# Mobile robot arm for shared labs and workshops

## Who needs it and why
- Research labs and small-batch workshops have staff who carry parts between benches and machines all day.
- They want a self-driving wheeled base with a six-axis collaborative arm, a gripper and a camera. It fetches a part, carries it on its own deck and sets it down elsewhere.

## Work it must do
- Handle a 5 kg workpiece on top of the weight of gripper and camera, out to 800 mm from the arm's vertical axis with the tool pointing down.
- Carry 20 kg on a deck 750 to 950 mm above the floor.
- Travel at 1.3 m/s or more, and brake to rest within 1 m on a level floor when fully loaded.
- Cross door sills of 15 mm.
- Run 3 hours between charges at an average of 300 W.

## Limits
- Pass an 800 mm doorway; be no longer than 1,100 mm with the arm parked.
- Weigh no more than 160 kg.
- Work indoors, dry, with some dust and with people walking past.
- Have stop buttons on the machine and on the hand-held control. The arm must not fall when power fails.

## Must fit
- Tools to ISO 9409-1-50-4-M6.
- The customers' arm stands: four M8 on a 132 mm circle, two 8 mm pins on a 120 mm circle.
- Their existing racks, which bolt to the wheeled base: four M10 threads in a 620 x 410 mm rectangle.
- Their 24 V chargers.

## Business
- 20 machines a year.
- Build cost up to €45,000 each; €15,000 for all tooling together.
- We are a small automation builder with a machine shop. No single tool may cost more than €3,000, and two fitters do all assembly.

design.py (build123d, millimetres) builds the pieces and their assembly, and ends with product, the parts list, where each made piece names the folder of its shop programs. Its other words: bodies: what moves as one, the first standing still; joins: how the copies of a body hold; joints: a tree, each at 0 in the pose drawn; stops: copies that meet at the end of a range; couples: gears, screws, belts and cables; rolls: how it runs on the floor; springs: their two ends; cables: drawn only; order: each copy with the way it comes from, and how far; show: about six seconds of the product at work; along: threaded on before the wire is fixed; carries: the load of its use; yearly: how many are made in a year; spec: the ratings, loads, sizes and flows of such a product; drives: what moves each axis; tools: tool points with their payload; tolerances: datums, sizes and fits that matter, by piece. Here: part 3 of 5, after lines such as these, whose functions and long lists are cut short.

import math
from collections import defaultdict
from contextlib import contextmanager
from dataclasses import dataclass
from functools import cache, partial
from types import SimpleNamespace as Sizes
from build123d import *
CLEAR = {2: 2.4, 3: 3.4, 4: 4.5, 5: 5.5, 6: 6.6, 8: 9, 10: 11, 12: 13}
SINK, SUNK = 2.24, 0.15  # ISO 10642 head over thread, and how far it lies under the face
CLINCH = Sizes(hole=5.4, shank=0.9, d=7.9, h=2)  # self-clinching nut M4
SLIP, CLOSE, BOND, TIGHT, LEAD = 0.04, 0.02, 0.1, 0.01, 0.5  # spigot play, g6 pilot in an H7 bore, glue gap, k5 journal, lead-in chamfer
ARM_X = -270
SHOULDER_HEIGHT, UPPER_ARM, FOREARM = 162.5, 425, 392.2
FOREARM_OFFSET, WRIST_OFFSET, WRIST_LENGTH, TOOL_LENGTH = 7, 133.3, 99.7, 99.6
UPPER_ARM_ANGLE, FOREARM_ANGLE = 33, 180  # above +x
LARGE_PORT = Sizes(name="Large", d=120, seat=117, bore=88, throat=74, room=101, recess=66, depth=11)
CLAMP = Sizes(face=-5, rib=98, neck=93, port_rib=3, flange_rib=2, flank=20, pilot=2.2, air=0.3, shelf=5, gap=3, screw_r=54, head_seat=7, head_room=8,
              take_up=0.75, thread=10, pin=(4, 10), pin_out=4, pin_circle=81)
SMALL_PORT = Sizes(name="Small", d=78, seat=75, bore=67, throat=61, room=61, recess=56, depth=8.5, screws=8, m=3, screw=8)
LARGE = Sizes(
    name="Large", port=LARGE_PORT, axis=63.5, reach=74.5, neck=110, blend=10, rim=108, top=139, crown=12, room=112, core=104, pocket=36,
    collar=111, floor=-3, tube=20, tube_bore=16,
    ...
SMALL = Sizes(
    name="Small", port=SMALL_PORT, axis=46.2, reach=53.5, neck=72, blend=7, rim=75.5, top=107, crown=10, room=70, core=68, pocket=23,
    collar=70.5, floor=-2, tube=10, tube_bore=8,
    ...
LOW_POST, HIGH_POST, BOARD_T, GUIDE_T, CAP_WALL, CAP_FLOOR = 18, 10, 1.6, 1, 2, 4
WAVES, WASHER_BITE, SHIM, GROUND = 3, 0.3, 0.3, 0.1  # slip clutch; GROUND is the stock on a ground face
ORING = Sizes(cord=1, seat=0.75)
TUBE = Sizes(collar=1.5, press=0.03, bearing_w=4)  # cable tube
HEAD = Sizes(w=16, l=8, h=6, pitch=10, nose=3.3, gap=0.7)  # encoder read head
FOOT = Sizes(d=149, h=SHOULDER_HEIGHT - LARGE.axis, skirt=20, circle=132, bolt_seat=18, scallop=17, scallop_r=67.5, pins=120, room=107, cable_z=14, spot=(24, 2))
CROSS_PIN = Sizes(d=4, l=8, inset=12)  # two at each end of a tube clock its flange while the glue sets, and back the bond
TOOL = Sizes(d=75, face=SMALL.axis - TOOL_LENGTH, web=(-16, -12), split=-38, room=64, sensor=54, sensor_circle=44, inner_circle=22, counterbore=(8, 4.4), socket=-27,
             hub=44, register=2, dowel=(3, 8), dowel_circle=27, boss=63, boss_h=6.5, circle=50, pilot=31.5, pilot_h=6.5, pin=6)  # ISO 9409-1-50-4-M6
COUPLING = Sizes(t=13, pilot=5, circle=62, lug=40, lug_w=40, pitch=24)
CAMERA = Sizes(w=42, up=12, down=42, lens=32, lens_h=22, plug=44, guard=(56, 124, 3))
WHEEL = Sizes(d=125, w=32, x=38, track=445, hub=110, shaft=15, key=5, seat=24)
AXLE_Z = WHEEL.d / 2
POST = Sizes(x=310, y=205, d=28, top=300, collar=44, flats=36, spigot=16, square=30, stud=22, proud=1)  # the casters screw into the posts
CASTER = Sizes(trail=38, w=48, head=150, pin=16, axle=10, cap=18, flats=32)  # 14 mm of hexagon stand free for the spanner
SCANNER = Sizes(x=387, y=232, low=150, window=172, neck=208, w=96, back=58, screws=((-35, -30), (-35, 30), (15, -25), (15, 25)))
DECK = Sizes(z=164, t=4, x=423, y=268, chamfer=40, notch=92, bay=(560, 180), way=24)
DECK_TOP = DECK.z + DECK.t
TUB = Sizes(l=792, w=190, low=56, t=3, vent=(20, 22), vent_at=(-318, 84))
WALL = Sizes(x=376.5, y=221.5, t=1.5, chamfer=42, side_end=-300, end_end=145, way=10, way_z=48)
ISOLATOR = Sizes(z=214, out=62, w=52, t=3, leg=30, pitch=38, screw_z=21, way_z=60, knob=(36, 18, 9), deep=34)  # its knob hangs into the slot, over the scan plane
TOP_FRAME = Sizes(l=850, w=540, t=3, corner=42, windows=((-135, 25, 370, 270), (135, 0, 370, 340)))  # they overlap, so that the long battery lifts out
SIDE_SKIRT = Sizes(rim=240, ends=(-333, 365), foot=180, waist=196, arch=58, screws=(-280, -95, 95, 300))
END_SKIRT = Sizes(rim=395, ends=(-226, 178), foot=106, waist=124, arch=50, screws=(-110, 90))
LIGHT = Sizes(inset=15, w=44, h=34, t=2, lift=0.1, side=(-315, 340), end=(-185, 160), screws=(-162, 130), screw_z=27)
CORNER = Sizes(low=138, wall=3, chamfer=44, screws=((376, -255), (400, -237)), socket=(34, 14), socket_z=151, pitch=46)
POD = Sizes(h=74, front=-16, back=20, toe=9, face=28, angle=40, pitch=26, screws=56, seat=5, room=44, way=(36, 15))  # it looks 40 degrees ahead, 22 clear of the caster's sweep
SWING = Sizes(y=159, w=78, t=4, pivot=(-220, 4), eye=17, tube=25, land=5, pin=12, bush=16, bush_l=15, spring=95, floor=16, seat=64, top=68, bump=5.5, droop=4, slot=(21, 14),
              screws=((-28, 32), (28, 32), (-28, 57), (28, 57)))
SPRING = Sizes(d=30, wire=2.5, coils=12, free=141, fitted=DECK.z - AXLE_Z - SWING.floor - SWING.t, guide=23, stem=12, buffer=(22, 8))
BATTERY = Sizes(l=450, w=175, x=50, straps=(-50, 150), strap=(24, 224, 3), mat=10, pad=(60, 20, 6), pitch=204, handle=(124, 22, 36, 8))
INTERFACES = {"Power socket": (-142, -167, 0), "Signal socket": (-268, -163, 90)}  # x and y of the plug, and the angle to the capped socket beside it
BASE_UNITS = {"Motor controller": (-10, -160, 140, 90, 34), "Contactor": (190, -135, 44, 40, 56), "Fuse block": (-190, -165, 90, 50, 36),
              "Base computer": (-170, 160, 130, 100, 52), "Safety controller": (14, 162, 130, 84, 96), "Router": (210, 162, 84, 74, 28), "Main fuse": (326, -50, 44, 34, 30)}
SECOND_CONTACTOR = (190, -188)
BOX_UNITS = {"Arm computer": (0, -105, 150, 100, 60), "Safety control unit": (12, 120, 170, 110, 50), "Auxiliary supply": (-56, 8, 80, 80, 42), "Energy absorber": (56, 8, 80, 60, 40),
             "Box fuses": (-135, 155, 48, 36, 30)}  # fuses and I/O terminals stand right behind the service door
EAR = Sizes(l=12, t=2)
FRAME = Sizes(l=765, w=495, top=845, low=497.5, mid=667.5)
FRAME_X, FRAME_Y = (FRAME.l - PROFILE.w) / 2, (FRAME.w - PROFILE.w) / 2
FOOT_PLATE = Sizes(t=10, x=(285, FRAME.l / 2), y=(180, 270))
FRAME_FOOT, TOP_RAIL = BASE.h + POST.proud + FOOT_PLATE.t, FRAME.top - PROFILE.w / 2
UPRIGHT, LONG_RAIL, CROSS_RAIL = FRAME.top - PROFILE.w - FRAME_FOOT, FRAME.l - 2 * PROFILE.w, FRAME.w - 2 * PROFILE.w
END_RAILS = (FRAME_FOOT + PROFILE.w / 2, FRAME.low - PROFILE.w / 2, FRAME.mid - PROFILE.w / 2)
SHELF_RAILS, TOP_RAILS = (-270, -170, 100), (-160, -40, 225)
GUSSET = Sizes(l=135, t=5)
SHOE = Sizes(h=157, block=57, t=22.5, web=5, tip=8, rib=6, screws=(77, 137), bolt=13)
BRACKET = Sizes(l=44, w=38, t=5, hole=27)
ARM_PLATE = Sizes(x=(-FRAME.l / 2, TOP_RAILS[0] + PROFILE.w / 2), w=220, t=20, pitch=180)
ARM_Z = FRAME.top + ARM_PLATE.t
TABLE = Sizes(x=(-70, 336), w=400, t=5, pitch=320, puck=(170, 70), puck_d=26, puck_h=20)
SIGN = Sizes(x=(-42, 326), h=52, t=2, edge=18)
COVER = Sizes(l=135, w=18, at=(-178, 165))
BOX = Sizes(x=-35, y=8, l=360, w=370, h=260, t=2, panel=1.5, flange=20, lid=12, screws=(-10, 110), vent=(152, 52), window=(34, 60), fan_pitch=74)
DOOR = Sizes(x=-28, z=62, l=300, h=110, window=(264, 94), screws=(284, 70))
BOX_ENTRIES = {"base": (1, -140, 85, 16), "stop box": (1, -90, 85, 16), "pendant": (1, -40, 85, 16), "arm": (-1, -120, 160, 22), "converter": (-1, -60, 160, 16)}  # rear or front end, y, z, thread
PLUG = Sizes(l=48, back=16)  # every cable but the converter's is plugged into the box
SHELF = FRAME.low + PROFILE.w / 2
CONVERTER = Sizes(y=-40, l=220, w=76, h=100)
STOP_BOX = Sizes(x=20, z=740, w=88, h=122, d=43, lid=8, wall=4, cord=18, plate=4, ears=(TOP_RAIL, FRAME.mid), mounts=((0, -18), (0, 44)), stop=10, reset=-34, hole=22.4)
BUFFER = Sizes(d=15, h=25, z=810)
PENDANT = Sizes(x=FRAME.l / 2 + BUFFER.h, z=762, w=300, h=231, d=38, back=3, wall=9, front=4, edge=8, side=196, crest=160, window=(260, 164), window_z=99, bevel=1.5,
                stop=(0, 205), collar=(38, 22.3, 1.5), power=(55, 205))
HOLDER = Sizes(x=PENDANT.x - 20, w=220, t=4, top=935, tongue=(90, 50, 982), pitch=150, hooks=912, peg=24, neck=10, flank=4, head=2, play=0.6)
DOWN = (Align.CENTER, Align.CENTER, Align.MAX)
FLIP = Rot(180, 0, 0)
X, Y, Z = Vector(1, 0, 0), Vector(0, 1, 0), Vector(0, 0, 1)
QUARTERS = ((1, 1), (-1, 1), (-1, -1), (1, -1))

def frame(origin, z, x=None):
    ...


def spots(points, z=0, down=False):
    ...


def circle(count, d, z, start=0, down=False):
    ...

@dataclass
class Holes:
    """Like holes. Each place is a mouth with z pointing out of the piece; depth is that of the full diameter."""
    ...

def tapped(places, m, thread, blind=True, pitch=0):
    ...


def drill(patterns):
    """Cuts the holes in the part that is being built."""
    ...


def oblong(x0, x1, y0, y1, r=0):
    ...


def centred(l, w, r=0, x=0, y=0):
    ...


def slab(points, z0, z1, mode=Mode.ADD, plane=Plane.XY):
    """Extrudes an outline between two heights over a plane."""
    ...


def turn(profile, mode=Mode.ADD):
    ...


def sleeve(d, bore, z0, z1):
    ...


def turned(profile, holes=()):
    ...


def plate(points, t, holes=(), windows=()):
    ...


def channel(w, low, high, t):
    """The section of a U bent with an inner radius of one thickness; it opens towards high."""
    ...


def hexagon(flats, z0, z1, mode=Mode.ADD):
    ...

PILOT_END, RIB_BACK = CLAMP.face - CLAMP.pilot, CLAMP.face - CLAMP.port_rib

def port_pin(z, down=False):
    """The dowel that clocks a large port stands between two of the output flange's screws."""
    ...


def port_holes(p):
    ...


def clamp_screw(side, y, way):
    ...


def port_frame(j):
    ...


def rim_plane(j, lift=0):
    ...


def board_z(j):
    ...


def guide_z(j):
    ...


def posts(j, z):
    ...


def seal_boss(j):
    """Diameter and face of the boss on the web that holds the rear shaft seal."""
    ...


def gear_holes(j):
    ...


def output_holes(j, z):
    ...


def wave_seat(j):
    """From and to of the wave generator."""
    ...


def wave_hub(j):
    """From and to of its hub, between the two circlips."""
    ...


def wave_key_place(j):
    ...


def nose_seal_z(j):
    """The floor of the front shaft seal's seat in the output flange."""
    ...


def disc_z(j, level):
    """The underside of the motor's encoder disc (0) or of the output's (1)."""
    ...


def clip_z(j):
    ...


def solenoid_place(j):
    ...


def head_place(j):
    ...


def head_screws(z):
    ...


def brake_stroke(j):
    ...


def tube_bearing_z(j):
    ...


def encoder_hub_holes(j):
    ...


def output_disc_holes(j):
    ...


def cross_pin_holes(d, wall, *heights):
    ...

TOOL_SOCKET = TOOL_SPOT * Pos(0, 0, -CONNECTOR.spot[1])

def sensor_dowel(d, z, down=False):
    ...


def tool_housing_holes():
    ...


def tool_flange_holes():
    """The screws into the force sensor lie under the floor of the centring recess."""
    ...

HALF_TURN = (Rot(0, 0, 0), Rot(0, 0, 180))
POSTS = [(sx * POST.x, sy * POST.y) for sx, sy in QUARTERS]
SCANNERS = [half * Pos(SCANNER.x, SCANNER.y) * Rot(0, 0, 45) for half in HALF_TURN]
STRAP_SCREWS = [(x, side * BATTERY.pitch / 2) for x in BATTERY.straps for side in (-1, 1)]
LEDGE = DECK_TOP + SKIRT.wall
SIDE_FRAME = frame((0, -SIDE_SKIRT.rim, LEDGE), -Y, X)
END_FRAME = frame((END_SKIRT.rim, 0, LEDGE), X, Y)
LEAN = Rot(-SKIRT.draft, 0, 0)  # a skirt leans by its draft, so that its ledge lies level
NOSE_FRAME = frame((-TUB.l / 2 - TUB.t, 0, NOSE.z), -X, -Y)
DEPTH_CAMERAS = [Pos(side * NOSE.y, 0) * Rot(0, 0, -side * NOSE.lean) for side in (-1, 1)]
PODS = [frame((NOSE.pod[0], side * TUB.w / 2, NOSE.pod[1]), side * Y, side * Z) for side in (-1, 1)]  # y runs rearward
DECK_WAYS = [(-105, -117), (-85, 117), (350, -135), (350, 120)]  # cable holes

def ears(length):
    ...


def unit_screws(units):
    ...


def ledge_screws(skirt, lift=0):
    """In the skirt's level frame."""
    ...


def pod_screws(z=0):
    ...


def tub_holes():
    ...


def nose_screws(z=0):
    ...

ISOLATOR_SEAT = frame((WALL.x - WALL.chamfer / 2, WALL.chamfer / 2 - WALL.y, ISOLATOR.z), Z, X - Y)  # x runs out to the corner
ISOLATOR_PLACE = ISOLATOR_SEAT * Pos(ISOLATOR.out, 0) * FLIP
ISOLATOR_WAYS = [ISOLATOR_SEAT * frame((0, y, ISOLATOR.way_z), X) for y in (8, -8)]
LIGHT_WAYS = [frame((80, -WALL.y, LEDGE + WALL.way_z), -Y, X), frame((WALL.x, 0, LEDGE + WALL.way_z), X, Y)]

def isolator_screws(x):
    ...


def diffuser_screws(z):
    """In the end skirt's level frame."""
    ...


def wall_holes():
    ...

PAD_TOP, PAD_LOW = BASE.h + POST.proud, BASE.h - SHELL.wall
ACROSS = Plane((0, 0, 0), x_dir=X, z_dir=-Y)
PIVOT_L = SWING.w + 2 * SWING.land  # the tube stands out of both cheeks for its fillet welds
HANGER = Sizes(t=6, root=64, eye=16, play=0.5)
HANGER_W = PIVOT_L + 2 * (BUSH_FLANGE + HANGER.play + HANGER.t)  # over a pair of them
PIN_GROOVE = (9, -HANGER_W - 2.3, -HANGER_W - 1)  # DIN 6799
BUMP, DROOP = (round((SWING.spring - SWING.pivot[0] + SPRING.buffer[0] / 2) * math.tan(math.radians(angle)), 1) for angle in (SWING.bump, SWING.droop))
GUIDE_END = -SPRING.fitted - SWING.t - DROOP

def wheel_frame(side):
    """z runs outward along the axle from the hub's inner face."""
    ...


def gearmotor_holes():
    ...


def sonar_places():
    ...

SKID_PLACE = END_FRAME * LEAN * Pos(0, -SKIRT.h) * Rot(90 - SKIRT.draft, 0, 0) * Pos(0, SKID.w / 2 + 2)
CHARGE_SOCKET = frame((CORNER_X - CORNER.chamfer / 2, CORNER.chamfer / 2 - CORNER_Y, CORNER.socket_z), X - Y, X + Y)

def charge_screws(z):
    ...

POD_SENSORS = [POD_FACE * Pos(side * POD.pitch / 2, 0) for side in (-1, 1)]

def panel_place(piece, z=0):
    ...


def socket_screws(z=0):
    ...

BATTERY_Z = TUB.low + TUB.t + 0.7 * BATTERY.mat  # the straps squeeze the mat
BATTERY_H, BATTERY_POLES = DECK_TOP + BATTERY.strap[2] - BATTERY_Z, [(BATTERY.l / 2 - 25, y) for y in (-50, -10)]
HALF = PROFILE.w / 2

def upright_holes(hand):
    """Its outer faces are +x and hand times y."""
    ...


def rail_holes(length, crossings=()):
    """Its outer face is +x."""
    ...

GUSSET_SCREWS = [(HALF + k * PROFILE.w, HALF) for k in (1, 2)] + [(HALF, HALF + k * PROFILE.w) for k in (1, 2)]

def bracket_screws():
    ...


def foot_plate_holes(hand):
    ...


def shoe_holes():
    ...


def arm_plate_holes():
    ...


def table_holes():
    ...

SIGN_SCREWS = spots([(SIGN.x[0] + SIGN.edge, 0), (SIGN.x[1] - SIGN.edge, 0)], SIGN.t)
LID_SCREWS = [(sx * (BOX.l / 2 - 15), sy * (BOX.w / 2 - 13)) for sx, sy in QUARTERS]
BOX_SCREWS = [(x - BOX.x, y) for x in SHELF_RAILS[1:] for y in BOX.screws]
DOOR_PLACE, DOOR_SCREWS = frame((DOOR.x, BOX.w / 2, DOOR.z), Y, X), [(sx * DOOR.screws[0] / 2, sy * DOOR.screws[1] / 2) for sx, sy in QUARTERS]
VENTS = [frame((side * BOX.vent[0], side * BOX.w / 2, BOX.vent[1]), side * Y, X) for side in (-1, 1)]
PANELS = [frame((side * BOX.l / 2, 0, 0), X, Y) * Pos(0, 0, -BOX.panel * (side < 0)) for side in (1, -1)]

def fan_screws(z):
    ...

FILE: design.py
def box_holes():
    seats = spots(unit_screws(BOX_UNITS.values()), down=True) + spots(LID_SCREWS, BOX.h - BOX.t, down=True) + [VENTS[1] * s * FLIP for s in fan_screws(-BOX.t)]
    return [Holes(seats + [DOOR_PLACE * s for s in spots(DOOR_SCREWS, -BOX.t, down=True)], CLINCH.hole, BOX.t)]


def make_box_body(drilled=True):
    w, h, t = BOX.w / 2, BOX.h, BOX.t
    side = [(w, 0, 2 * t), (w, h, 2 * t), (w - BOX.flange, h), (w - BOX.flange, h - t), (w - t, h - t, t), (w - t, t, t)]
    with BuildPart() as body:
        slab(side + [(-y, *rest) for y, *rest in side[::-1]], -BOX.l / 2, BOX.l / 2, plane=Plane.YZ)
        for vent in VENTS:
            slab(centred(*BOX.window, 5), -t, 0, Mode.SUBTRACT, Plane(vent))
        slab(centred(*DOOR.window, 8), -t, 0, Mode.SUBTRACT, Plane(DOOR_PLACE))
        drill([Holes(spots(BOX_SCREWS, t), 6, t), Holes([VENTS[0] * s for s in fan_screws(0)], CLEAR[4], t)] + box_holes() * drilled)
    return body.part


def make_box_panel(side):
    holes = [Holes([Pos(y, z, BOX.panel)], m + 0.3, BOX.panel) for end, y, z, m in BOX_ENTRIES.values() if end == side]
    return plate(oblong(-BOX.w / 2, BOX.w / 2, 0, BOX.h - BOX.t, 2 * BOX.t), BOX.panel, holes)


def make_box_door():
    return plate(centred(DOOR.l, DOOR.h, 6), BOX.panel, [Holes(spots(DOOR_SCREWS, BOX.panel), 5.5, BOX.panel)])


def make_box_socket(m):
    """A round panel socket with its plug screwed on."""
    with BuildPart() as socket:
        turn([(0, -PLUG.back), (m - 2, -PLUG.back), (m - 2, -14), (m, -14), (m, 6), (m + 6, 6, -1), (m + 6, 20, -1), (m + 2, 20), (m + 2, PLUG.l - 10), (12, PLUG.l), (0, PLUG.l)])
        hexagon(m + 5, 0, 3)
    return socket.part


def make_box_lid():
    """A tray with open corners; z = 0 is its underside."""
    t = BOX.panel
    l, w = BOX.l + 4 * t + 2, BOX.w + 2 * t + 2
    with BuildPart() as lid:
        slab(channel(w, t, t - BOX.lid, t), 2 * t + 1 - l / 2, l / 2 - 2 * t - 1, plane=Plane.YZ)
        slab(channel(l, t, t - BOX.lid, t), 2 * t + 1 - w / 2, w / 2 - 2 * t - 1, plane=ACROSS)
        drill([Holes(spots(LID_SCREWS, t), 5.5, t)])
    return lid.part


def make_filter():
    with BuildPart() as grille:
        slab(centred(46, 88, 4), 0, 6)
        with Locations(*[(0, y, 6) for y in range(-24, 25, 12)]):
            Box(32, 3.5, 6, align=DOWN, mode=Mode.SUBTRACT)
        drill([Holes(fan_screws(6), CLEAR[4], 6)])
    return grille.part


def fan_holes():
    return [tapped(fan_screws(0), 4, 10)]


def make_fan():
    with BuildPart() as fan:
        slab(centred(40, 84, 3), -20, 0)
        for y in (-16, 16):
            add(Pos(0, y) * turned(sleeve(30, 14, -20, 0)), mode=Mode.SUBTRACT)
            with Locations(*[Pos(0, y) * at * Rot(40, 0, 0) for at in circle(5, 22, -10)]):
                Box(9, 7, 1)
        drill(fan_holes())
    return fan.part


# ======== Stop box: y is up, z = 0 is its back

STOP_EARS = [(0, z - STOP_BOX.z) for z in STOP_BOX.ears]
STOP_SCREWS = [(sx * (STOP_BOX.w / 2 - 6.5), sy * (STOP_BOX.h / 2 - 6.5)) for sx, sy in QUARTERS]
STOP_GLAND = frame((0, -STOP_BOX.h / 2, STOP_BOX.cord), -Y, X)


def stop_box_room(z0, z1):
    s = STOP_BOX
    with BuildPart() as room:
        slab(centred(s.w - 2 * s.wall, s.h - 2 * s.wall), z0, z1)
        for x, y in STOP_SCREWS:
            slab(centred(12, 12, 4, x + math.copysign(2, x), y + math.copysign(2, y)), z0, z1, Mode.SUBTRACT)
    return room.part


def stop_plate_holes():
    return [tapped(spots(STOP_BOX.mounts, STOP_BOX.plate), 4, STOP_BOX.plate, blind=False)]


def make_stop_box_plate(drilled=True):
    t = STOP_BOX.plate
    return plate(oblong(-25, 25, STOP_EARS[1][1] - 10, STOP_EARS[0][1] + 10, 4), t, [Holes(spots(STOP_EARS, t), CLEAR[5], t)] + stop_plate_holes() * drilled)


def make_stop_box():
    s = STOP_BOX
    with BuildPart() as box:
        slab(centred(s.w, s.h, 7), 0, s.d)
        add(stop_box_room(s.wall, s.d), mode=Mode.SUBTRACT)
        drill([Holes(spots(s.mounts, s.wall), 4.8, s.wall), Holes(spots(STOP_SCREWS, s.d), 2.3, 10), Holes([STOP_GLAND], 16.5, s.wall)])
    return box.part


def make_stop_lid():
    s, top = STOP_BOX, STOP_BOX.d + STOP_BOX.lid
    with BuildPart() as lid:
        slab(centred(s.w, s.h, 7), s.d, top)
        fillet(lid.edges().group_by(Axis.Z)[-1], 2)
        add(stop_box_room(s.d, top - s.wall), mode=Mode.SUBTRACT)
        drill([Holes(spots([(0, s.stop), (0, s.reset)], top), s.hole, s.wall), Holes(spots(STOP_SCREWS, top), 3.3, s.lid), Holes(spots(STOP_SCREWS, top), 6.2, s.lid - 3)])
    return lid.part


# ======== Teach pendant: y is up from its lower edge, z = 0 is the shell's back

PENDANT_SCREWS = [(side * (PENDANT.w - PENDANT.wall) / 2, y) for side in (-1, 1) for y in (30, 170)] + [(side * 50, PENDANT.h - PENDANT.wall / 2) for side in (-1, 1)]
PENDANT_HOOKS = [(side * HOLDER.pitch / 2, HOLDER.hooks - PENDANT.z) for side in (-1, 1)]
PENDANT_BUFFERS = [(x, BUFFER.z - PENDANT.z) for x, _ in PENDANT_HOOKS]
PENDANT_GLAND = frame((0, 0, 16), -Y, X)


def pendant_outline():
    p = PENDANT
    return [(-p.w / 2, 0, 16), (p.w / 2, 0, 16), (p.w / 2, p.side + 10, 24), (p.crest / 2, p.h, 80), (-p.crest / 2, p.h, 80), (-p.w / 2, p.side + 10, 24)]


def pendant_room():
    p, w = PENDANT, PENDANT.w / 2 - PENDANT.wall
    return [(-w, p.wall, 9), (w, p.wall, 9), (w, p.side + 3, 16), (p.crest / 2 - 2, p.h - p.wall, 70), (2 - p.crest / 2, p.h - p.wall, 70), (-w, p.side + 3, 16)]


def pendant_window():
    return centred(*PENDANT.window, 4, 0, PENDANT.window_z)


def pendant_holes():
    p = PENDANT
    return [Holes(spots(PENDANT_SCREWS, down=True), 2.3, 9, point=True), Holes(spots([p.stop], p.d), 22.5, p.front), Holes(spots([p.power], p.d), 16.5, p.front),
            tapped([PENDANT_GLAND], 16, p.wall, blind=False)]


def make_pendant_shell():
    p = PENDANT
    with BuildPart() as shell:
        slab(pendant_outline(), 0, p.d)
        fillet(shell.edges().group_by(Axis.Z)[-1], p.edge)
        slab(pendant_room(), 0, p.d - p.front, Mode.SUBTRACT)
        slab(pendant_window(), 0, p.d, Mode.SUBTRACT)
        chamfer(shell.faces().sort_by(Axis.Z)[-1].inner_wires()[0].edges(), p.bevel)
        drill(pendant_holes())
    return shell.part


def make_pendant_back():
    return plate(pendant_outline(), PENDANT.back, [Holes(spots(PENDANT_SCREWS, PENDANT.back), 3.4, PENDANT.back), Holes(spots(PENDANT_HOOKS + PENDANT_BUFFERS, PENDANT.back), CLEAR[5], PENDANT.back)])


def make_display():
    p, (l, w) = PENDANT, PENDANT.window
    with BuildPart() as display:
        slab(centred(l + 14, w + 12, 8, 0, p.window_z), p.d - p.front - 9, p.d - p.front)
        slab(centred(l - 1, w - 1, 4, 0, p.window_z), p.d - p.front, p.d - 1.5)
        slab(centred(150, 90, 3, 0, p.window_z), 10, p.d - p.front - 9)
    return display.part


PEG = PENDANT.x - HOLDER.x
PEG_GROOVE = (HOLDER.neck, PEG, PEG + HOLDER.t + HOLDER.play)


def peg_holes():
    return [tapped([FLIP], 5, 11)]


def peg_profile():
    """The groove's coned flanks lead the holder's plate in, and the head is too large to sit in a slot's mouth."""
    (neck, z0, z1), d, flank = PEG_GROOVE, HOLDER.peg, HOLDER.flank
    end = z1 + flank + HOLDER.head
    return [(0, end), (d, end, -1), (d, z1 + flank), (neck, z1), (neck, z0), (d, z0 - flank), (d, 0, -LEAD), (0, 0)]


def make_pendant_peg():
    return turned(peg_profile(), peg_holes())


def make_buffer(h):
    return turned([(0, 0), (BUFFER.d, 0), (BUFFER.d, h, 2), (0, h)], peg_holes())


BACKREST = frame((HOLDER.x, PENDANT.stop[0], PENDANT.z + PENDANT.stop[1]), X)


def make_pendant_holder():
    """Its tongue carries a buffer right behind the stop button, so that a blow on the button doesn't tip the pendant."""
    x, t, low = HOLDER.x, HOLDER.t, FRAME.top
    with BuildPart() as holder:
        slab([(FRAME_X - 20, low), (x, low, 2.5 * t), (x, HOLDER.top), (x - t, HOLDER.top), (x - t, low + t, 1.5 * t), (FRAME_X - 20, low + t)], -HOLDER.w / 2, HOLDER.w / 2, plane=ACROSS)
        fillet(holder.edges().filter_by(Axis.X).group_by(Axis.Z)[-1], 8)
        root, tip, crest = HOLDER.tongue
        slab([(-root / 2, HOLDER.top), (root / 2, HOLDER.top), (tip / 2, crest, 10), (-tip / 2, crest, 10)], x - t, x, plane=Plane.YZ)
        drill([Holes([BACKREST], CLEAR[5], t)])
        r, top = (HOLDER.neck + HOLDER.play) / 2, HOLDER.top
        seat = HOLDER.hooks + HOLDER.play / 2
        for y, _ in PENDANT_HOOKS:  # open slots with a lead-in
            slab([(y + r, seat), (y + r, top - 8), (y + r + 5, top), (y - r - 5, top), (y - r, top - 8), (y - r, seat)], x - t, x, Mode.SUBTRACT, Plane.YZ)
        drill([Holes(spots([(FRAME_X, y) for y, _ in PENDANT_HOOKS], low + t), CLEAR[8], t), Holes([frame((x, y, seat), X) for y, _ in PENDANT_HOOKS], 2 * r, t)])
    return holder.part


# ======== Where each copy goes, on which body, and in which order

PLACES, BODIES, JOINS, JOINTS, COUPLES, DRIVES, STOPS, COILS = defaultdict(list), defaultdict(list, base=[]), [], [], [], [], [], []
STEPS = [[]]
SCREWS = {"Cap": "ISO4762", "Button": "ISO7380", "Countersunk": "ISO10642", "Set": "ISO4026"}


def axis(place, local=Z):
    return (place * Pos(local)).position - place.position


def at(place, x=0, y=0, z=0):
    return (place * Pos(x, y, z)).position


def copy(piece, place, body="base"):
    PLACES[piece].append(place)
    BODIES[body].append(f"{piece}-{len(PLACES[piece])}")
    return BODIES[body][-1]


def step(names, way, travel):
    STEPS[-1].append({"put": list(names), "from": way, "travel": travel})


def put(piece, place, body="base", way=None, travel=200, join=None):
    """One copy, which comes along its own z unless a way is given; join is (other copy, kind)."""
    name = copy(piece, place, body)
    step([name], axis(place) if way is None else way, travel)
    if join:
        JOINS.append([name, *join])
    return name


def put_all(piece, places, body="base", travel=60):
    """Screws and the like: those that come from the same side go in one step."""
    sides = defaultdict(list)
    for place in places:
        sides[tuple(round(v, 5) + 0 for v in axis(place))].append(copy(piece, place, body))
    for way, names in sides.items():
        step(names, way, travel)


def sunk(holes, depth=SUNK):
    return [place * Pos(0, 0, -depth) for place in holes.places]


@contextmanager
def group(name, way, travel=300):
    STEPS.append([])
    yield
    steps = STEPS.pop()
    STEPS[-1].append({"group": name, "steps": steps})
    step(["@" + name], way, travel)


def hinge(name, on, moves, place, **more):
    JOINTS.append({"name": name, "type": "hinge", "on": on, "moves": moves, "at": place.position, "axis": axis(place), **more})


def fit_unit(piece, place, length, screw="Button screw M4x6, thread lock", path=None):
    if path:
        STEPS[-1].append({"put": [copy(piece, place, "base")], "path": path})
    else:
        put(piece, place)
    put_all(screw, [place * s for s in spots(ears(length), EAR.t)])


def fit_switch(piece, place, wall, nut="Lock nut M22"):
    put(piece, place, travel=80)
    put(nut, place * Pos(0, 0, -wall) * FLIP, travel=40)


def clinch(sheet, place, holes):
    for seat in holes.places:
        put("Clinch nut M4", place * seat, travel=10, join=(sheet, "press"))


def fit_wheel_drive(side, name):
    axle, arm, wheel = Pos(WHEEL.x, side * SWING.y, AXLE_Z), f"{name} swing arm", f"{name} wheel"
    hub, pivot = axle * wheel_frame(side), axle * frame((SWING.pivot[0], 0, SWING.pivot[1]), side * Y, X)
    top = Pos(WHEEL.x + SWING.spring, side * SWING.y, DECK.z)
    guide = put("Spring guide", top, way=-Z)
    put_all("Button screw M8x16", [top * Pos(0, 0, DECK.t)])
    buffer = put("Bump buffer", top * Pos(0, 0, BUMP - SPRING.fitted), way=-Z, join=(guide, "glue"))
    spring = put("Wheel spring", top * Pos(0, 0, -SPRING.fitted), way=-Z)
    with group(f"{name} drive", -Z):
        cradle = put("Swing arm", axle, arm)
        tube = put("Pivot tube", pivot, arm, travel=100, join=(cradle, "weld"))
        for way in (Pos(), FLIP):
            put("Pivot bush", pivot * way * Pos(0, 0, PIVOT_L / 2), arm, travel=30, join=(tube, "press"))
        motor, shaft = copy(f"{name.title()} gearmotor", axle, arm), copy(f"{name.title()} gearmotor shaft", hub, wheel)
        step([motor, shaft], -Z, 120)
        put_all("Button screw M6x12, thread lock", [axle * p * Pos(0, 0, SWING.t) for p in gearmotor_holes()[0].places], arm)
        put("Wheel key", hub, wheel, X, 20)
        with group(wheel, side * Y, 60):
            put("Tyre", hub, wheel, join=(put("Wheel hub", hub, wheel), "glue"))
        put("Large washer M6", hub * Pos(0, 0, WHEEL.seat), wheel)
        put("Button screw M6x12, thread lock", hub * Pos(0, 0, WHEEL.seat + 1.6), wheel)
    pin = pivot * Pos(0, 0, HANGER_W / 2 + 0.3)
    put("Pivot pin", pin, travel=120)
    put("Pivot clip", pin * Pos(0, 0, PIN_GROOVE[1] + 0.1) * Rot(0, 0, -90 * side), way=-Z, travel=60)
    washer = put("Large washer M6", top * Pos(0, 0, GUIDE_END) * FLIP, travel=30)
    put("Button screw M6x12, thread lock", top * Pos(0, 0, GUIDE_END - 1.6) * FLIP, travel=30)
    hinge(f"{name} suspension", "base", arm, frame(pivot.position, -Y), range=[-SWING.droop, SWING.bump])
    hinge(wheel, arm, wheel, frame(hub.position, -Y))
    STOPS.extend({"joint": f"{name} suspension", "at": angle, "between": [cradle, other]} for angle, other in ((SWING.bump, buffer), (-SWING.droop, washer)))
    COILS.append({"copy": spring, "from": [arm, at(top, z=-SPRING.fitted)], "to": ["base", top.position]})
    DRIVES.append({"joint": wheel, "by": [motor, shaft], "rated": 10, "peak": 25, "speed": 1375, "brake": True})


CASTER_NAMES = ("rear right", "front right", "front left", "rear left")


def build_base():
    deck = put("Chassis deck", Pos(0, 0, DECK.z))  # MIG stitch welds throughout
    for y in (side * SWING.y + face for side in (-1, 1) for face in (HANGER_W / 2, HANGER.t - HANGER_W / 2)):
        put("Hanger", frame((WHEEL.x + SWING.pivot[0], y, AXLE_Z + SWING.pivot[1]), -Y, X), way=-Z, join=(deck, "weld"))
    tub = put("Tub", Pos(), way=-Z, join=(deck, "weld"))
    clinch(tub, Pos(), *tub_holes())
    for x, y in POSTS:
        put("Load post", Pos(x, y), join=(deck, "weld"))
    for half in HALF_TURN:
        put("End plate", half * NOSE_FRAME * Pos(0, 0, -TUB.t), join=(tub, "weld"))
    walls = [put("Bay wall", half, join=(deck, "weld")) for half in HALF_TURN]
    for way in spots(DECK_WAYS, DECK.z):
        put("Deck grommet", way, travel=20, join=(deck, "snap"))
    for half, wall in zip(HALF_TURN, walls):
        for way in LIGHT_WAYS + ISOLATOR_WAYS * (wall == walls[0]):
            put("Wall grommet", half * way * Pos(0, 0, -WALL.t), travel=20, join=(wall, "snap"))
        for seat in sunk(wall_holes()[1], WALL.t):
            put("Clinch standoff M4", half * seat, travel=10, join=(wall, "press"))
    clinch(walls[0], Pos(), wall_holes()[0])
    for piece, seat in (*[("Depth camera", NOSE_FRAME * c) for c in DEPTH_CAMERAS], ("Charging pads", NOSE_FRAME)):
        put(piece, seat)
        put_all("Button screw M4x8, thread lock", [seat * s for s in nose_screws(-TUB.t)])
    for side, pod in zip(("left", "right"), PODS):
        with group(f"{side} pod", axis(pod), 40):
            wedge = put("Ultrasonic pod", pod)
            for seat in POD_SENSORS:
                put("Ultrasonic sensor", pod * seat, travel=40, join=(wedge, "snap"))
        put_all("Button screw M4x10", [pod * s for s in pod_screws(POD.seat)])
    fit_wheel_drive(-1, "left")
    fit_wheel_drive(1, "right")
    for name, (x, y) in zip(CASTER_NAMES, POSTS):
        fork, wheel, axle = f"{name} caster", f"{name} caster wheel", frame((x + CASTER.trail, y, AXLE_Z), -Y)
        step([copy("Caster stem", Pos(x, y)), copy("Caster fork", Pos(x, y), fork), copy("Caster wheel", axle, wheel)], -Z, 200)
        hinge(fork, "base", fork, Pos(x, y, CASTER.head))
        hinge(wheel, fork, wheel, axle)
    put("Battery mat", Pos(BATTERY.x, 0, TUB.low + TUB.t), join=(tub, "glue"))
    for side in (-1, 1):
        put("Battery side pad", frame((BATTERY.x, side * (TUB.w / 2 - TUB.t), BATTERY_Z + BATTERY_H / 2), -side * Y, X), travel=20, join=(tub, "glue"))
    put("Battery", Pos(BATTERY.x, 0, BATTERY_Z), travel=300)
    put_all("Battery strap", spots([(x, 0) for x in BATTERY.straps], DECK_TOP))
    put_all("Button screw M4x8, thread lock", spots(STRAP_SCREWS, DECK_TOP + BATTERY.strap[2]))
    for piece, (x, y, length, *_) in BASE_UNITS.items():
        fit_unit(piece, Pos(x, y, DECK_TOP), length)
    fit_unit("Contactor", Pos(*SECOND_CONTACTOR, DECK_TOP), BASE_UNITS["Contactor"][2])
    for half, wall, end, corner in zip(HALF_TURN, walls, ("Rear skirt", "Front skirt"), ("Charging corner", "Plain corner")):
        put("Side skirt", half * SIDE_FRAME * LEAN, way=axis(half * SIDE_FRAME))
        skirt = put(end, half * END_FRAME * LEAN, way=axis(half * END_FRAME))
        for kind, level, s in (("Side", SIDE_FRAME, SIDE_SKIRT), ("End", END_FRAME, END_SKIRT)):
            put(f"{kind} LED strip", half * level, join=(wall, "glue"))
            put(f"{kind} light diffuser", half * level * Pos(0, LIGHT.lift))
            put_all("Button screw M4x10", [half * level * p for p in ledge_screws(s, LIGHT.lift + LIGHT.t)])
        put_all("Button screw M4x10", [half * END_FRAME * s for s in diffuser_screws(LIGHT.t - LIGHT.inset)])
        put(corner, half, way=axis(half * CHARGE_SOCKET))
        put_all("Button screw M4x10", [half * p for p in spots(CORNER.screws, LEDGE + LIGHT.t)])
        if end == "Rear skirt":
            put("Skid plate", SKID_PLACE, travel=20, join=(skirt, "glue"))
            for place in sonar_places():
                put("Ultrasonic sensor", END_FRAME * LEAN * place, travel=40, join=(skirt, "snap"))
    with group("isolator", axis(ISOLATOR_SEAT, X), 120):
        put("Isolator bracket", ISOLATOR_SEAT)
        fit_switch("Battery isolator", ISOLATOR_PLACE, ISOLATOR.t)
    put_all("Button screw M4x8, thread lock", [ISOLATOR_SEAT * s for s in isolator_screws(ISOLATOR.t)])
    put("Charge socket", CHARGE_SOCKET)
    put_all("Tapping screw", [CHARGE_SOCKET * s for s in charge_screws(2)])
    with group("top frame", Z):
        put("Top frame", Pos(0, 0, POST.top))
        for place in SCANNERS:
            step([copy("Scanner case", place), copy("Laser scanner head", place)], -Z, 100)
            put_all("Button screw M5x10", [place * s for s in spots(SCANNER.screws, POST.top + TOP_FRAME.t)])
        for piece in INTERFACES:
            put(piece, panel_place(piece, POST.top + TOP_FRAME.t))
            put_all("Button screw M4x10", [panel_place(piece, POST.top) * s for s in socket_screws()])
    put_all("Post head", spots(POSTS))
    shell = put("Top shell", Pos())
    put_all("Post pad", spots(POSTS, PAD_LOW))
    JOINS.extend([shell, f"Post head-{k + 1}", "rests"] for k in range(len(POSTS)))


def rail_place(length, y, z):
    return frame((-length / 2, y, z), X, (0, y, 0))


def cross_place(x, z):
    return frame((x, -CROSS_RAIL / 2, z), Y, Z)


SIDE_FACE = frame((0, -FRAME.w / 2, 0), -Y, X)
STOP_PLACE, SIGN_PLACE = SIDE_FACE * Pos(STOP_BOX.x, STOP_BOX.z, STOP_BOX.plate), SIDE_FACE * Pos(0, FRAME.low)
BOX_PLACE, CONVERTER_PLACE = Pos(BOX.x, BOX.y, SHELF), Pos(SHELF_RAILS[0], CONVERTER.y, SHELF) * Rot(0, 0, 90)
ENTRY = {name: BOX_PLACE * frame((side * (BOX.l / 2 + BOX.panel), y, z), side * X, Y) for name, (side, y, z, _) in BOX_ENTRIES.items()}
PENDANT_PLACE = frame((PENDANT.x + PENDANT.back, 0, PENDANT.z), X, Y)


def gusset_place(corner, out, inward):
    return frame(corner, out, inward if out.cross(inward).Z < 0 else -Z)

def build_frame():
    corners = [(sx, sy, (sx * FRAME.l / 2, sy * FRAME.w / 2, FRAME.top)) for sx, sy in QUARTERS]
    gussets = [gusset_place(c, sy * Y, -sx * X) for sx, sy, c in corners] + [gusset_place(c, sx * X, -sy * Y) for sx, sy, c in corners]
    brackets = [frame((sx * LONG_RAIL / 2, sy * FRAME_Y, FRAME.mid - HALF), -Z, -sx * X) for sx, sy in QUARTERS]
    shoes = [frame((sx * FRAME_X, sy * FRAME.w / 2, FRAME_FOOT), sy * Y, Z) for sx, sy in QUARTERS]
    screws = Sizes(  # under each head: (places, thickness clamped, thread)
        gussets=([g * s for g in gussets for s in spots([(HALF, HALF), *GUSSET_SCREWS], GUSSET.t)], GUSSET.t, 8),
        brackets=([b * s for b in brackets for s in bracket_screws()], BRACKET.t, 8),
        shoes=([p * s for p in shoes for s in shoe_holes()[0].places], SHOE.web, 8),
        plate=([Pos(0, 0, FRAME.top) * p for p in sunk(arm_plate_holes()[1], 11)], ARM_PLATE.t - 11, 8),
        holder=(spots([(FRAME_X, y) for y, _ in PENDANT_HOOKS], FRAME.top + HOLDER.t), HOLDER.t, 8),
        eyes=(spots([(sx * FRAME_X, sy * FRAME_Y) for sx, sy in QUARTERS], FRAME.top), 0, 8),
        table=([Pos(0, 0, FRAME.top) * p for p in sunk(table_holes()[0])], TABLE.t - SUNK, 5),
        sign=([SIGN_PLACE * s for s in SIGN_SCREWS], SIGN.t, 5),
        stop=([STOP_PLACE * s for s in spots(STOP_EARS)], STOP_BOX.plate, 5),
        box=([BOX_PLACE * s for s in spots(BOX_SCREWS, BOX.t)], BOX.t, 5),
        converter=([CONVERTER_PLACE * s for s in spots(ears(CONVERTER.l), EAR.t)], EAR.t, 5))
    nuts = [(place * Pos(0, 0, -t), m) for places, t, m in vars(screws).values() for place in places]

    def member(piece, place, length, way):
        """A profile, with the nuts that belong in its slots slid in from the end."""
        inside = [(seat, m, (place.inverse() * seat).position) for seat, m in nuts]
        inside = [(seat, m) for seat, m, p in inside if abs(math.hypot(p.X, p.Y) - HALF) < 0.01 and 0 < p.Z < length]
        if not inside:
            return put(piece, place, way=way)
        with group(f"{piece.lower()} {len(PLACES[piece]) + 1}", way):
            name = put(piece, place)
            step([copy(f"Slot nut M{m}", frame(seat.position, axis(seat), axis(place))) for seat, m in inside], axis(place), length + 20)
        return name

    def butt_screws(place, holes):
        put_all("Cap screw M8x50", [place * p for p in sunk(holes[0], holes[0].depth)], travel=80)

    legs = [(HALF_TURN[sx < 0], sx * sy, "A" if sx == sy else "B") for sx, sy in QUARTERS]
    for k, (half, hand, kind) in enumerate(legs):
        with group(f"leg {k + 1}", Z):
            put(f"Foot plate {kind}", half * Pos(0, 0, PAD_TOP))
            member(f"Upright {kind}", half * Pos(FRAME_X, hand * FRAME_Y, FRAME_FOOT), UPRIGHT, Z)
            put_all("Countersunk screw M8x25, thread lock", [half * Pos(0, 0, PAD_TOP) * p for p in sunk(foot_plate_holes(hand)[0])])
    put_all("Cap screw M10x25", spots(POSTS, FRAME_FOOT))
    for side in (-1, 1):
        for z in END_RAILS:
            member("Cross rail", cross_place(side * FRAME_X, z), CROSS_RAIL, side * X)
        member("Low rail", rail_place(LONG_RAIL, side * FRAME_Y, FRAME.low), LONG_RAIL, side * Y)
        member("Middle rail", rail_place(LONG_RAIL, side * FRAME_Y, FRAME.mid), LONG_RAIL, side * Y)
    for half, hand, _ in legs:
        butt_screws(half * Pos(FRAME_X, hand * FRAME_Y, FRAME_FOOT), upright_holes(hand))
    for x in SHELF_RAILS:
        member("Cross rail", cross_place(x, FRAME.low), CROSS_RAIL, Z)
    for side in (-1, 1):
        butt_screws(rail_place(LONG_RAIL, side * FRAME_Y, FRAME.low), rail_holes(LONG_RAIL, SHELF_RAILS))
    for bracket in brackets:
        put("Corner bracket", bracket, way=Y * math.copysign(1, bracket.position.Y))
    put_all("Leg shoe", shoes)
    soles = [shoe * shoe_holes()[1].places[0] for shoe in shoes]
    put_all("Cap screw M8x80", [sole * Pos(0, 0, -SHOE.block) * FLIP for sole in soles], travel=100)
    put_all("Lock nut M8", [sole * Pos(0, 0, FOOT_PLATE.t) for sole in soles], travel=14)
    put_all("Button screw M8x16", screws.brackets[0] + screws.shoes[0], travel=50)

    fit_unit("Converter", CONVERTER_PLACE, CONVERTER.l, "Button screw M5x10")
    with group("control box", Z, 400):
        body = put("Control box body", BOX_PLACE)
        clinch(body, BOX_PLACE, *box_holes())
        for side, end, panel in zip((1, -1), ("rear", "front"), PANELS):
            put(f"Control box {end} end", BOX_PLACE * panel, way=side * X, join=(body, "weld"))
        put("Fan", BOX_PLACE * VENTS[0] * Pos(0, 0, -BOX.t), way=Y, travel=60)
        for vent, screw in zip(VENTS, ("Button screw M4x16", "Button screw M4x10")):
            put("Air filter", BOX_PLACE * vent)
            put_all(screw, [BOX_PLACE * vent * s for s in fan_screws(6)])
        for piece, (x, y, length, width, _) in BOX_UNITS.items():
            under_flange = y + width / 2 > BOX.w / 2 - BOX.flange
            fit_unit(piece, BOX_PLACE * Pos(x, y, BOX.t), length, path=under_flange and [Z * 70, -Y * BOX.flange, Z * BOX.h])
        for name in ("base", "stop box", "pendant"):
            fit_switch("Box socket", ENTRY[name], BOX.panel, "Lock nut M16")
        fit_switch("Arm socket", ENTRY["arm"], BOX.panel)
        fit_switch("Cable gland", ENTRY["converter"], BOX.panel, "Lock nut M16")
    put_all("Button screw M5x10", screws.box[0])
    put("Control box door", BOX_PLACE * DOOR_PLACE)
    put_all("Button screw M4x10", [BOX_PLACE * DOOR_PLACE * s for s in spots(DOOR_SCREWS, BOX.panel)])
    put("Control box lid", BOX_PLACE * Pos(0, 0, BOX.h))
    put_all("Button screw M4x8, thread lock", [BOX_PLACE * s for s in spots(LID_SCREWS, BOX.h + BOX.panel)])

    rails = [member("Top rail", rail_place(FRAME.l, side * FRAME_Y, TOP_RAIL), FRAME.l, Z) for side in (-1, 1)]
    for x in (-FRAME_X, *TOP_RAILS, FRAME_X):
        member("Cross rail", cross_place(x, TOP_RAIL), CROSS_RAIL, Z)
    for side in (-1, 1):
        butt_screws(rail_place(FRAME.l, side * FRAME_Y, TOP_RAIL), rail_holes(FRAME.l, TOP_RAILS))
    put_all("Gusset", gussets)
    put_all("Button screw M8x16", screws.gussets[0])
    put_all("Lifting eye M8", screws.eyes[0])
    for x in COVER.at:
        put("Slot cover", SIDE_FACE * Pos(x, TOP_RAIL), travel=30, join=(rails[0], "snap"))
    put("Arm plate", Pos(0, 0, FRAME.top))
    put_all("Cap screw M8x20", screws.plate[0])
    for pin in circle(2, FOOT.pins, ARM_Z - 12):
        put("Dowel 8x20", Pos(ARM_X, 0) * pin, join=("Arm plate-1", "press"))
    put("Work deck", Pos(0, 0, FRAME.top))
    put_all("Countersunk screw M5x16", screws.table[0])
    put("Locating puck", Pos(*TABLE.puck, FRAME.top + TABLE.t))
    put("Button screw M5x12", Pos(*TABLE.puck, FRAME.top + TABLE.t + 7))
    put("Sign plate", SIGN_PLACE)
    put_all("Button screw M5x10", screws.sign[0])
    put("Stop box plate", STOP_PLACE * Pos(0, 0, -STOP_BOX.plate))
    put_all("Button screw M5x12", screws.stop[0])
    with group("stop box", -Y):
        put("Stop box", STOP_PLACE)
        fit_switch("Cable gland", STOP_PLACE * STOP_GLAND, STOP_BOX.wall, "Lock nut M16")
    put_all("Button screw M4x8, thread lock", [STOP_PLACE * s for s in spots(STOP_BOX.mounts, STOP_BOX.wall)])
    with group("stop lid", -Y):
        put("Stop box lid", STOP_PLACE)
        for piece, y in (("Emergency stop button", STOP_BOX.stop), ("Reset button", STOP_BOX.reset)):
            fit_switch(piece, STOP_PLACE * Pos(0, y, STOP_BOX.d + STOP_BOX.lid), STOP_BOX.wall)
    put_all("Tapping screw", [STOP_PLACE * s for s in spots(STOP_SCREWS, STOP_BOX.d + 3)])
    put("Pendant holder", Pos())
    put_all("Button screw M8x16", screws.holder[0])
    put("Holder buffer", BACKREST)
    put("Button screw M5x12, thread lock", BACKREST * Pos(0, 0, -HOLDER.t) * FLIP, travel=30)
    with group("pendant", Z):
        shell = put("Pendant shell", PENDANT_PLACE)
        put("Cable gland", PENDANT_PLACE * PENDANT_GLAND, travel=40)
        put("Touch display", PENDANT_PLACE, way=-X, join=(shell, "glue"))
        put("Stop button collar", PENDANT_PLACE * Pos(*PENDANT.stop, PENDANT.d), travel=40)
        fit_switch("Pendant stop button", PENDANT_PLACE * Pos(*PENDANT.stop, PENDANT.d + PENDANT.collar[2]), PENDANT.front + PENDANT.collar[2])
        fit_switch("Power button", PENDANT_PLACE * Pos(*PENDANT.power, PENDANT.d), PENDANT.front, "Lock nut M16")
        with group("pendant back", -X):
            put("Pendant back", PENDANT_PLACE * Pos(0, 0, -PENDANT.back))
            put_all("Pendant peg", [PENDANT_PLACE * s for s in spots(PENDANT_HOOKS, -PENDANT.back, down=True)])
            put_all("Pendant buffer", [PENDANT_PLACE * s for s in spots(PENDANT_BUFFERS, -PENDANT.back, down=True)])
            put_all("Button screw M5x12, thread lock", [PENDANT_PLACE * s for s in spots(PENDANT_HOOKS + PENDANT_BUFFERS)])
        put_all("Tapping screw", [PENDANT_PLACE * s for s in spots(PENDANT_SCREWS, -PENDANT.back, down=True)])
    STEPS[-1][-1] = {"put": ["@pendant"], "path": [Z * 36, X * 200]}  # it hangs in the holder's slots and is lifted out by hand
    JOINS.extend([f"Pendant peg-{k}", "Pendant holder-1", "rests"] for k in (1, 2))


# The arm's chain. Each joint has its housing's frame and body, and the frame and body of the port that holds its output flange.
# zero is the turn to the controller's zero, where the arm lies stretched out level; the software stops each joint 360 degrees to either side of it.
# It also keeps the arm off itself and off the frame, which depends on the pose and is not in the ranges
UPPER_WAY, FORE_WAY = (Vector(math.cos(math.radians(a)), 0, math.sin(math.radians(a))) for a in (UPPER_ARM_ANGLE, FOREARM_ANGLE))
SHOULDER_AT = Vector(ARM_X, 0, ARM_Z + SHOULDER_HEIGHT)
ELBOW_AT = SHOULDER_AT + UPPER_WAY * UPPER_ARM
WRIST_AT = ELBOW_AT + FORE_WAY * FOREARM
J1 = Sizes(name="J1 base", size=LARGE, place=frame((ARM_X, 0, ARM_Z + FOOT.h), Z, Y), body="shoulder", out=Pos(ARM_X, 0, ARM_Z + FOOT.h), out_body="base", zero=0)
J2 = Sizes(name="J2 shoulder", size=LARGE, place=frame(SHOULDER_AT + Y * LARGE.reach, Y, UPPER_WAY), body="upper arm", out=J1.place * port_frame(LARGE), out_body="shoulder", zero=UPPER_ARM_ANGLE)
J3 = Sizes(name="J3 elbow", size=LARGE, place=frame(ELBOW_AT + Y * LARGE.reach, Y, -UPPER_WAY), body="upper arm", out=frame(ELBOW_AT + Y * LARGE.reach, Y, FORE_WAY), out_body="forearm", zero=FOREARM_ANGLE - UPPER_ARM_ANGLE)
J4_PLACE = frame(WRIST_AT + Y * (FOREARM_OFFSET + SMALL.axis), -Y, -FORE_WAY)
J4 = Sizes(name="J4 wrist 1", size=SMALL, place=J4_PLACE, body="forearm", out=J4_PLACE, out_body="wrist 1", zero=-90)
J6_PLACE = frame(WRIST_AT + Y * WRIST_OFFSET - X * WRIST_LENGTH - Z * SMALL.axis, Z, X)
J5 = Sizes(name="J5 wrist 2", size=SMALL, place=frame(WRIST_AT + Y * WRIST_OFFSET - X * SMALL.axis, X, -Y), body="wrist 1", out=J6_PLACE * port_frame(SMALL), out_body="wrist 2", zero=90)
J6 = Sizes(name="J6 wrist 3", size=SMALL, place=J6_PLACE, body="wrist 2", out=J6_PLACE, out_body="tool", zero=-90)
ARM_JOINTS = (J1, J2, J3, J4, J5, J6)
TOOL_FACE = J6.out * Pos(0, 0, TOOL.face)
GRIPPER_PLACE, CAMERA_PLACE = TOOL_FACE * Pos(0, 0, -COUPLING.t), TOOL_FACE * Pos(-COUPLING.lug - CAMERA.w / 2, 0, -COUPLING.t / 2)
GEAR_RATIO, TORQUE = 101, {"Large": (108, 150), "Small": (14, 28)}  # 200 and 202 teeth, with the circular spline as the output


def fit_port_pin(flange, port, body):
    put("Dowel 4x10", port * port_pin(PILOT_END - CLAMP.pin_out)[0], body, -axis(port), 20, (flange, "press"))


def build_joint(joint):
    j, place, body, out, rotor = joint.size, joint.place, joint.body, joint.out, f"{joint.name} rotor"
    size, up, clutch, pin = j.name, axis(place), f"{joint.name} slip clutch", f"{joint.name} brake pin"

    def bearing(z, way):
        rings = [copy(f"{size} rotor bearing inner ring", place * Pos(0, 0, z), rotor), copy(f"{size} rotor bearing outer ring", place * Pos(0, 0, z), body)]
        step(rings, way, 60)
        JOINS.append([rings[0], shaft, "press"])

    housing = put(f"{size} joint housing", place, body)
    stator = put(f"{size} motor stator", place, body, join=(housing, "glue"))
    with group(rotor, up, 150):
        shaft = put(f"{size} rotor shaft", place, rotor)
        magnets = put(f"{size} motor rotor", place, rotor, join=(shaft, "glue"))
        wheel = put(f"{size} brake wheel", place * Pos(0, 0, j.star[0]), clutch)
        washer = put(f"{size} wave washer", place * Pos(0, 0, j.star[1] - WASHER_BITE), rotor)
        put(f"{size} clutch shim", place * Pos(0, 0, clip_z(j) - SHIM), rotor)
        put(f"{size} circlip", place * Pos(0, 0, clip_z(j)), rotor, join=(shaft, "snap"))
        bearing(j.front, -up)
        bearing(j.rear, up)
    put(f"{size} bearing plate", place, body, join=(last(f"{size} rotor bearing outer ring"), "glue"))
    put_all("Long standoff", [place * p for p in posts(j, j.plate)], body)
    put(f"{size} rear shaft seal", place * Pos(0, 0, seal_boss(j)[1] + j.seal_w) * FLIP, body, travel=60, join=(housing, "press"))
    put(f"{size} hub circlip", place * Pos(0, 0, wave_hub(j)[1]), rotor, -up, 60, (shaft, "snap"))
    key = place * wave_key_place(j)
    STEPS[-1].append({"put": [copy("Wave generator key", key, rotor)], "path": [axis(key) * 3, -up * 40]})
    wave, spline = copy(f"{size} wave generator", place, rotor), copy(f"{size} circular spline", out, joint.out_body)
    rings = [copy(f"{size} output bearing outer ring", place, body), copy(f"{size} output bearing inner ring", out, joint.out_body)]
    step([copy(f"{size} flexspline", place, body), *rings, spline, wave], -up, 60)  # the brim is bedded in flange sealant
    JOINS.append([wave, shaft, "glue"])  # retaining compound takes up the key's backlash
    put(f"{size} hub circlip", place * Pos(0, 0, wave_seat(j)[0]), rotor, -up, 60, (shaft, "snap"))
    put_all(f"Cap screw M{j.gear_m}x{j.gear_screw}", [place * p for p in gear_holes(j)], body)
    with group(f"{joint.name} output", -up, 150):
        flange = put(f"{size} output flange", out, joint.out_body)
        if j is LARGE:
            fit_port_pin(flange, out, joint.out_body)
        tube = put(f"{size} cable tube", out, joint.out_body, -up, 150, (flange, "press"))
        put(f"{size} wire bush", out * Pos(0, 0, j.floor - TUBE.collar), joint.out_body, -up, 30, (tube, "glue"))
        put(f"{size} front shaft seal", out * Pos(0, 0, nose_seal_z(j)), joint.out_body, join=(flange, "press"))
        put(f"{size} O-ring", out * Pos(0, 0, j.spline[0] - ORING.seat / 2), joint.out_body)
    put_all(f"Cap screw M{j.gear_m}x{j.out_screw}, thread lock", [out * p for p in output_holes(j, j.floor)], joint.out_body)
    put(f"{size} wear ring", out, joint.out_body, -up)
    put("Encoder read head", place * head_place(j), body)
    with group(f"{joint.name} encoder hub", up, 60):
        hub = put(f"{size} encoder hub", place, rotor)
        put(f"{size} motor encoder disc", place * Pos(0, 0, disc_z(j, 0)), rotor, join=(hub, "glue"))
        seat = place * Pos(0, 0, tube_bearing_z(j))
        rings = [copy(f"{size} tube bearing outer ring", seat, rotor), copy(f"{size} tube bearing inner ring", seat, joint.out_body)]
        step(rings, up, 30)
        JOINS.append([rings[0], hub, "press"])
        put_all("Set screw M3x3, thread lock", [place * p for p in encoder_hub_holes(j)[0].places], rotor, 20)  # started here, tightened on the shaft
    put("Encoder read head", place * head_place(j) * Pos(0, 0, HEAD.h), body)
    put(f"{size} output encoder disc", place, joint.out_body)
    put_all("Set screw M3x3, thread lock", [place * p for p in output_disc_holes(j)[0].places], joint.out_body, 12)
    put_all("Cap screw M2x16", [place * head_place(j) * s for s in head_screws(2 * HEAD.h)], body)
    solenoid = [copy(f"{size} brake solenoid", place * solenoid_place(j), body), copy(f"{size} brake plunger", place * solenoid_place(j), pin)]
    step(solenoid, up, 80)
    put(f"{size} drive board", place * Pos(0, 0, board_z(j)), body)
    put_all("Short standoff", [place * p for p in posts(j, board_z(j) + BOARD_T)], body)
    guide = put(f"{size} wire guide", place * Pos(0, 0, guide_z(j)), body)
    put(f"{size} guide grommet", place * Pos(0, 0, guide_z(j)), body, travel=20, join=(guide, "snap"))
    put(f"{size} cap gasket", place * rim_plane(j).location, body, up)
    put(f"{size} cap", place, body)
    put_all("Button screw M3x10", [place * p for p in posts(j, guide_z(j) + GUIDE_T + CAP_FLOOR)], body)

    inward = joint in (J1, J2)  # these two turn their own housing
    hinge(joint.name, *((joint.out_body, body) if inward else (body, joint.out_body)), place, range=[joint.zero - 360, joint.zero + 360])
    hinge(rotor, body, rotor, place * Pos(0, 0, j.stack[0]))
    hinge(clutch, rotor, clutch, place * Pos(0, 0, j.star[0]), holds_by=[washer, wheel])  # slips when the pin falls in at speed
    JOINTS.append({"name": pin, "type": "slide", "on": body, "moves": pin, "at": at(place * solenoid_place(j)), "axis": -up, "range": [0, brake_stroke(j)], "holds_by": solenoid})
    STOPS.extend({"joint": pin, "at": end, "between": solenoid} for end in (0, brake_stroke(j)))
    COUPLES.append({"follows": rotor, "drive": joint.name, "ratio": -GEAR_RATIO if inward else GEAR_RATIO, "between": [wave, spline], "unit": True})
    DRIVES.append({"joint": joint.name, "by": [stator, magnets], "rated": TORQUE[size][0], "peak": TORQUE[size][1], "speed": 180, "brake": True})


def close_port(p, place, body):
    """The split clamp round the ribs, or radial screws through the port into the spigot; then the rubber band, stretched over them."""
    if p is LARGE_PORT:
        flange = next(f"{piece}-{k}" for piece in ("Large output flange", "Upper arm flange") for k, seat in enumerate(PLACES[piece], 1) if (seat.position - place.position).length < 0.01)
        socket = last(next((piece for piece in ("Arm foot", "Elbow") for seat in PLACES[piece] if (seat.position - place.position).length < 0.01), "Large joint housing"))
        for half in HALF_TURN:
            clamp = put("Port clamp half", place * half, body, axis(place * half, Y), 70, (flange, "clamp"))
            JOINS.append([clamp, socket, "clamp"])
        put_all("Cap screw M4x16, thread lock", [place * half * clamp_screw(1, CLAMP.head_seat, Y) for half in HALF_TURN], body, 50)
    else:
        put_all(f"Countersunk screw M{p.m}x{p.screw}, thread lock", [place * s for s in sunk(port_holes(p))], body, 20)
    band = copy(f"{p.name} seal band", place * Pos(0, 0, -p.depth), body)
    STEPS[-1].append({"put": [band], "in_place": "opened"})


def last(piece):
    return f"{piece}-{len(PLACES[piece])}"


def port_onto(joint):
    """Builds a joint aside and pushes its port over the spigot that waits for it."""
    port = joint.place * port_frame(joint.size)
    with group(joint.name, -axis(port), 40):
        build_joint(joint)
    close_port(joint.size.port, port, joint.body)


def build_tube(name, body, first, second):
    """Each end is (piece, its sizes, the port it goes into)."""
    tube = put(name, first[2] * Pos(0, 0, first[1].neck), body)
    for piece, f, port in (first, second):
        flange = put(piece, port, body, -axis(port), 60, (tube, "glue"))
        for seat in sunk(cross_pin_holes(f.tube, f.wall, f.neck + CROSS_PIN.inset), CROSS_PIN.l):
            put("Dowel 4x8", port * seat, body, travel=20, join=(flange, "press"))


def build_tool():
    out = J6.out
    with group("tool end", -Z, 40):
        housing, half = put("Tool housing", out, "tool"), TOOL.dowel[1] / 2
        put("Dowel 3x8", out * sensor_dowel(TOOL.sensor_circle, TOOL.web[0] - half)[0], "tool", travel=30, join=(housing, "press"))
        put("Tool socket", out * TOOL_SOCKET, "tool")
        put("Force sensor", out, "tool", -Z)
        put_all("Cap screw M3x10", [out * p for p in tool_housing_holes()[1].places], "tool")
        with group("tool flange", -Z, 40):
            flange = put("Tool flange", out, "tool")
            put("Dowel 3x8", out * sensor_dowel(TOOL.dowel_circle, TOOL.split - half)[0], "tool", travel=30, join=(flange, "press"))
        put_all("Cap screw M4x12", [out * p for p in sunk(tool_flange_holes()[2], TOOL.counterbore[1])], "tool")
    close_port(SMALL_PORT, out, "tool")
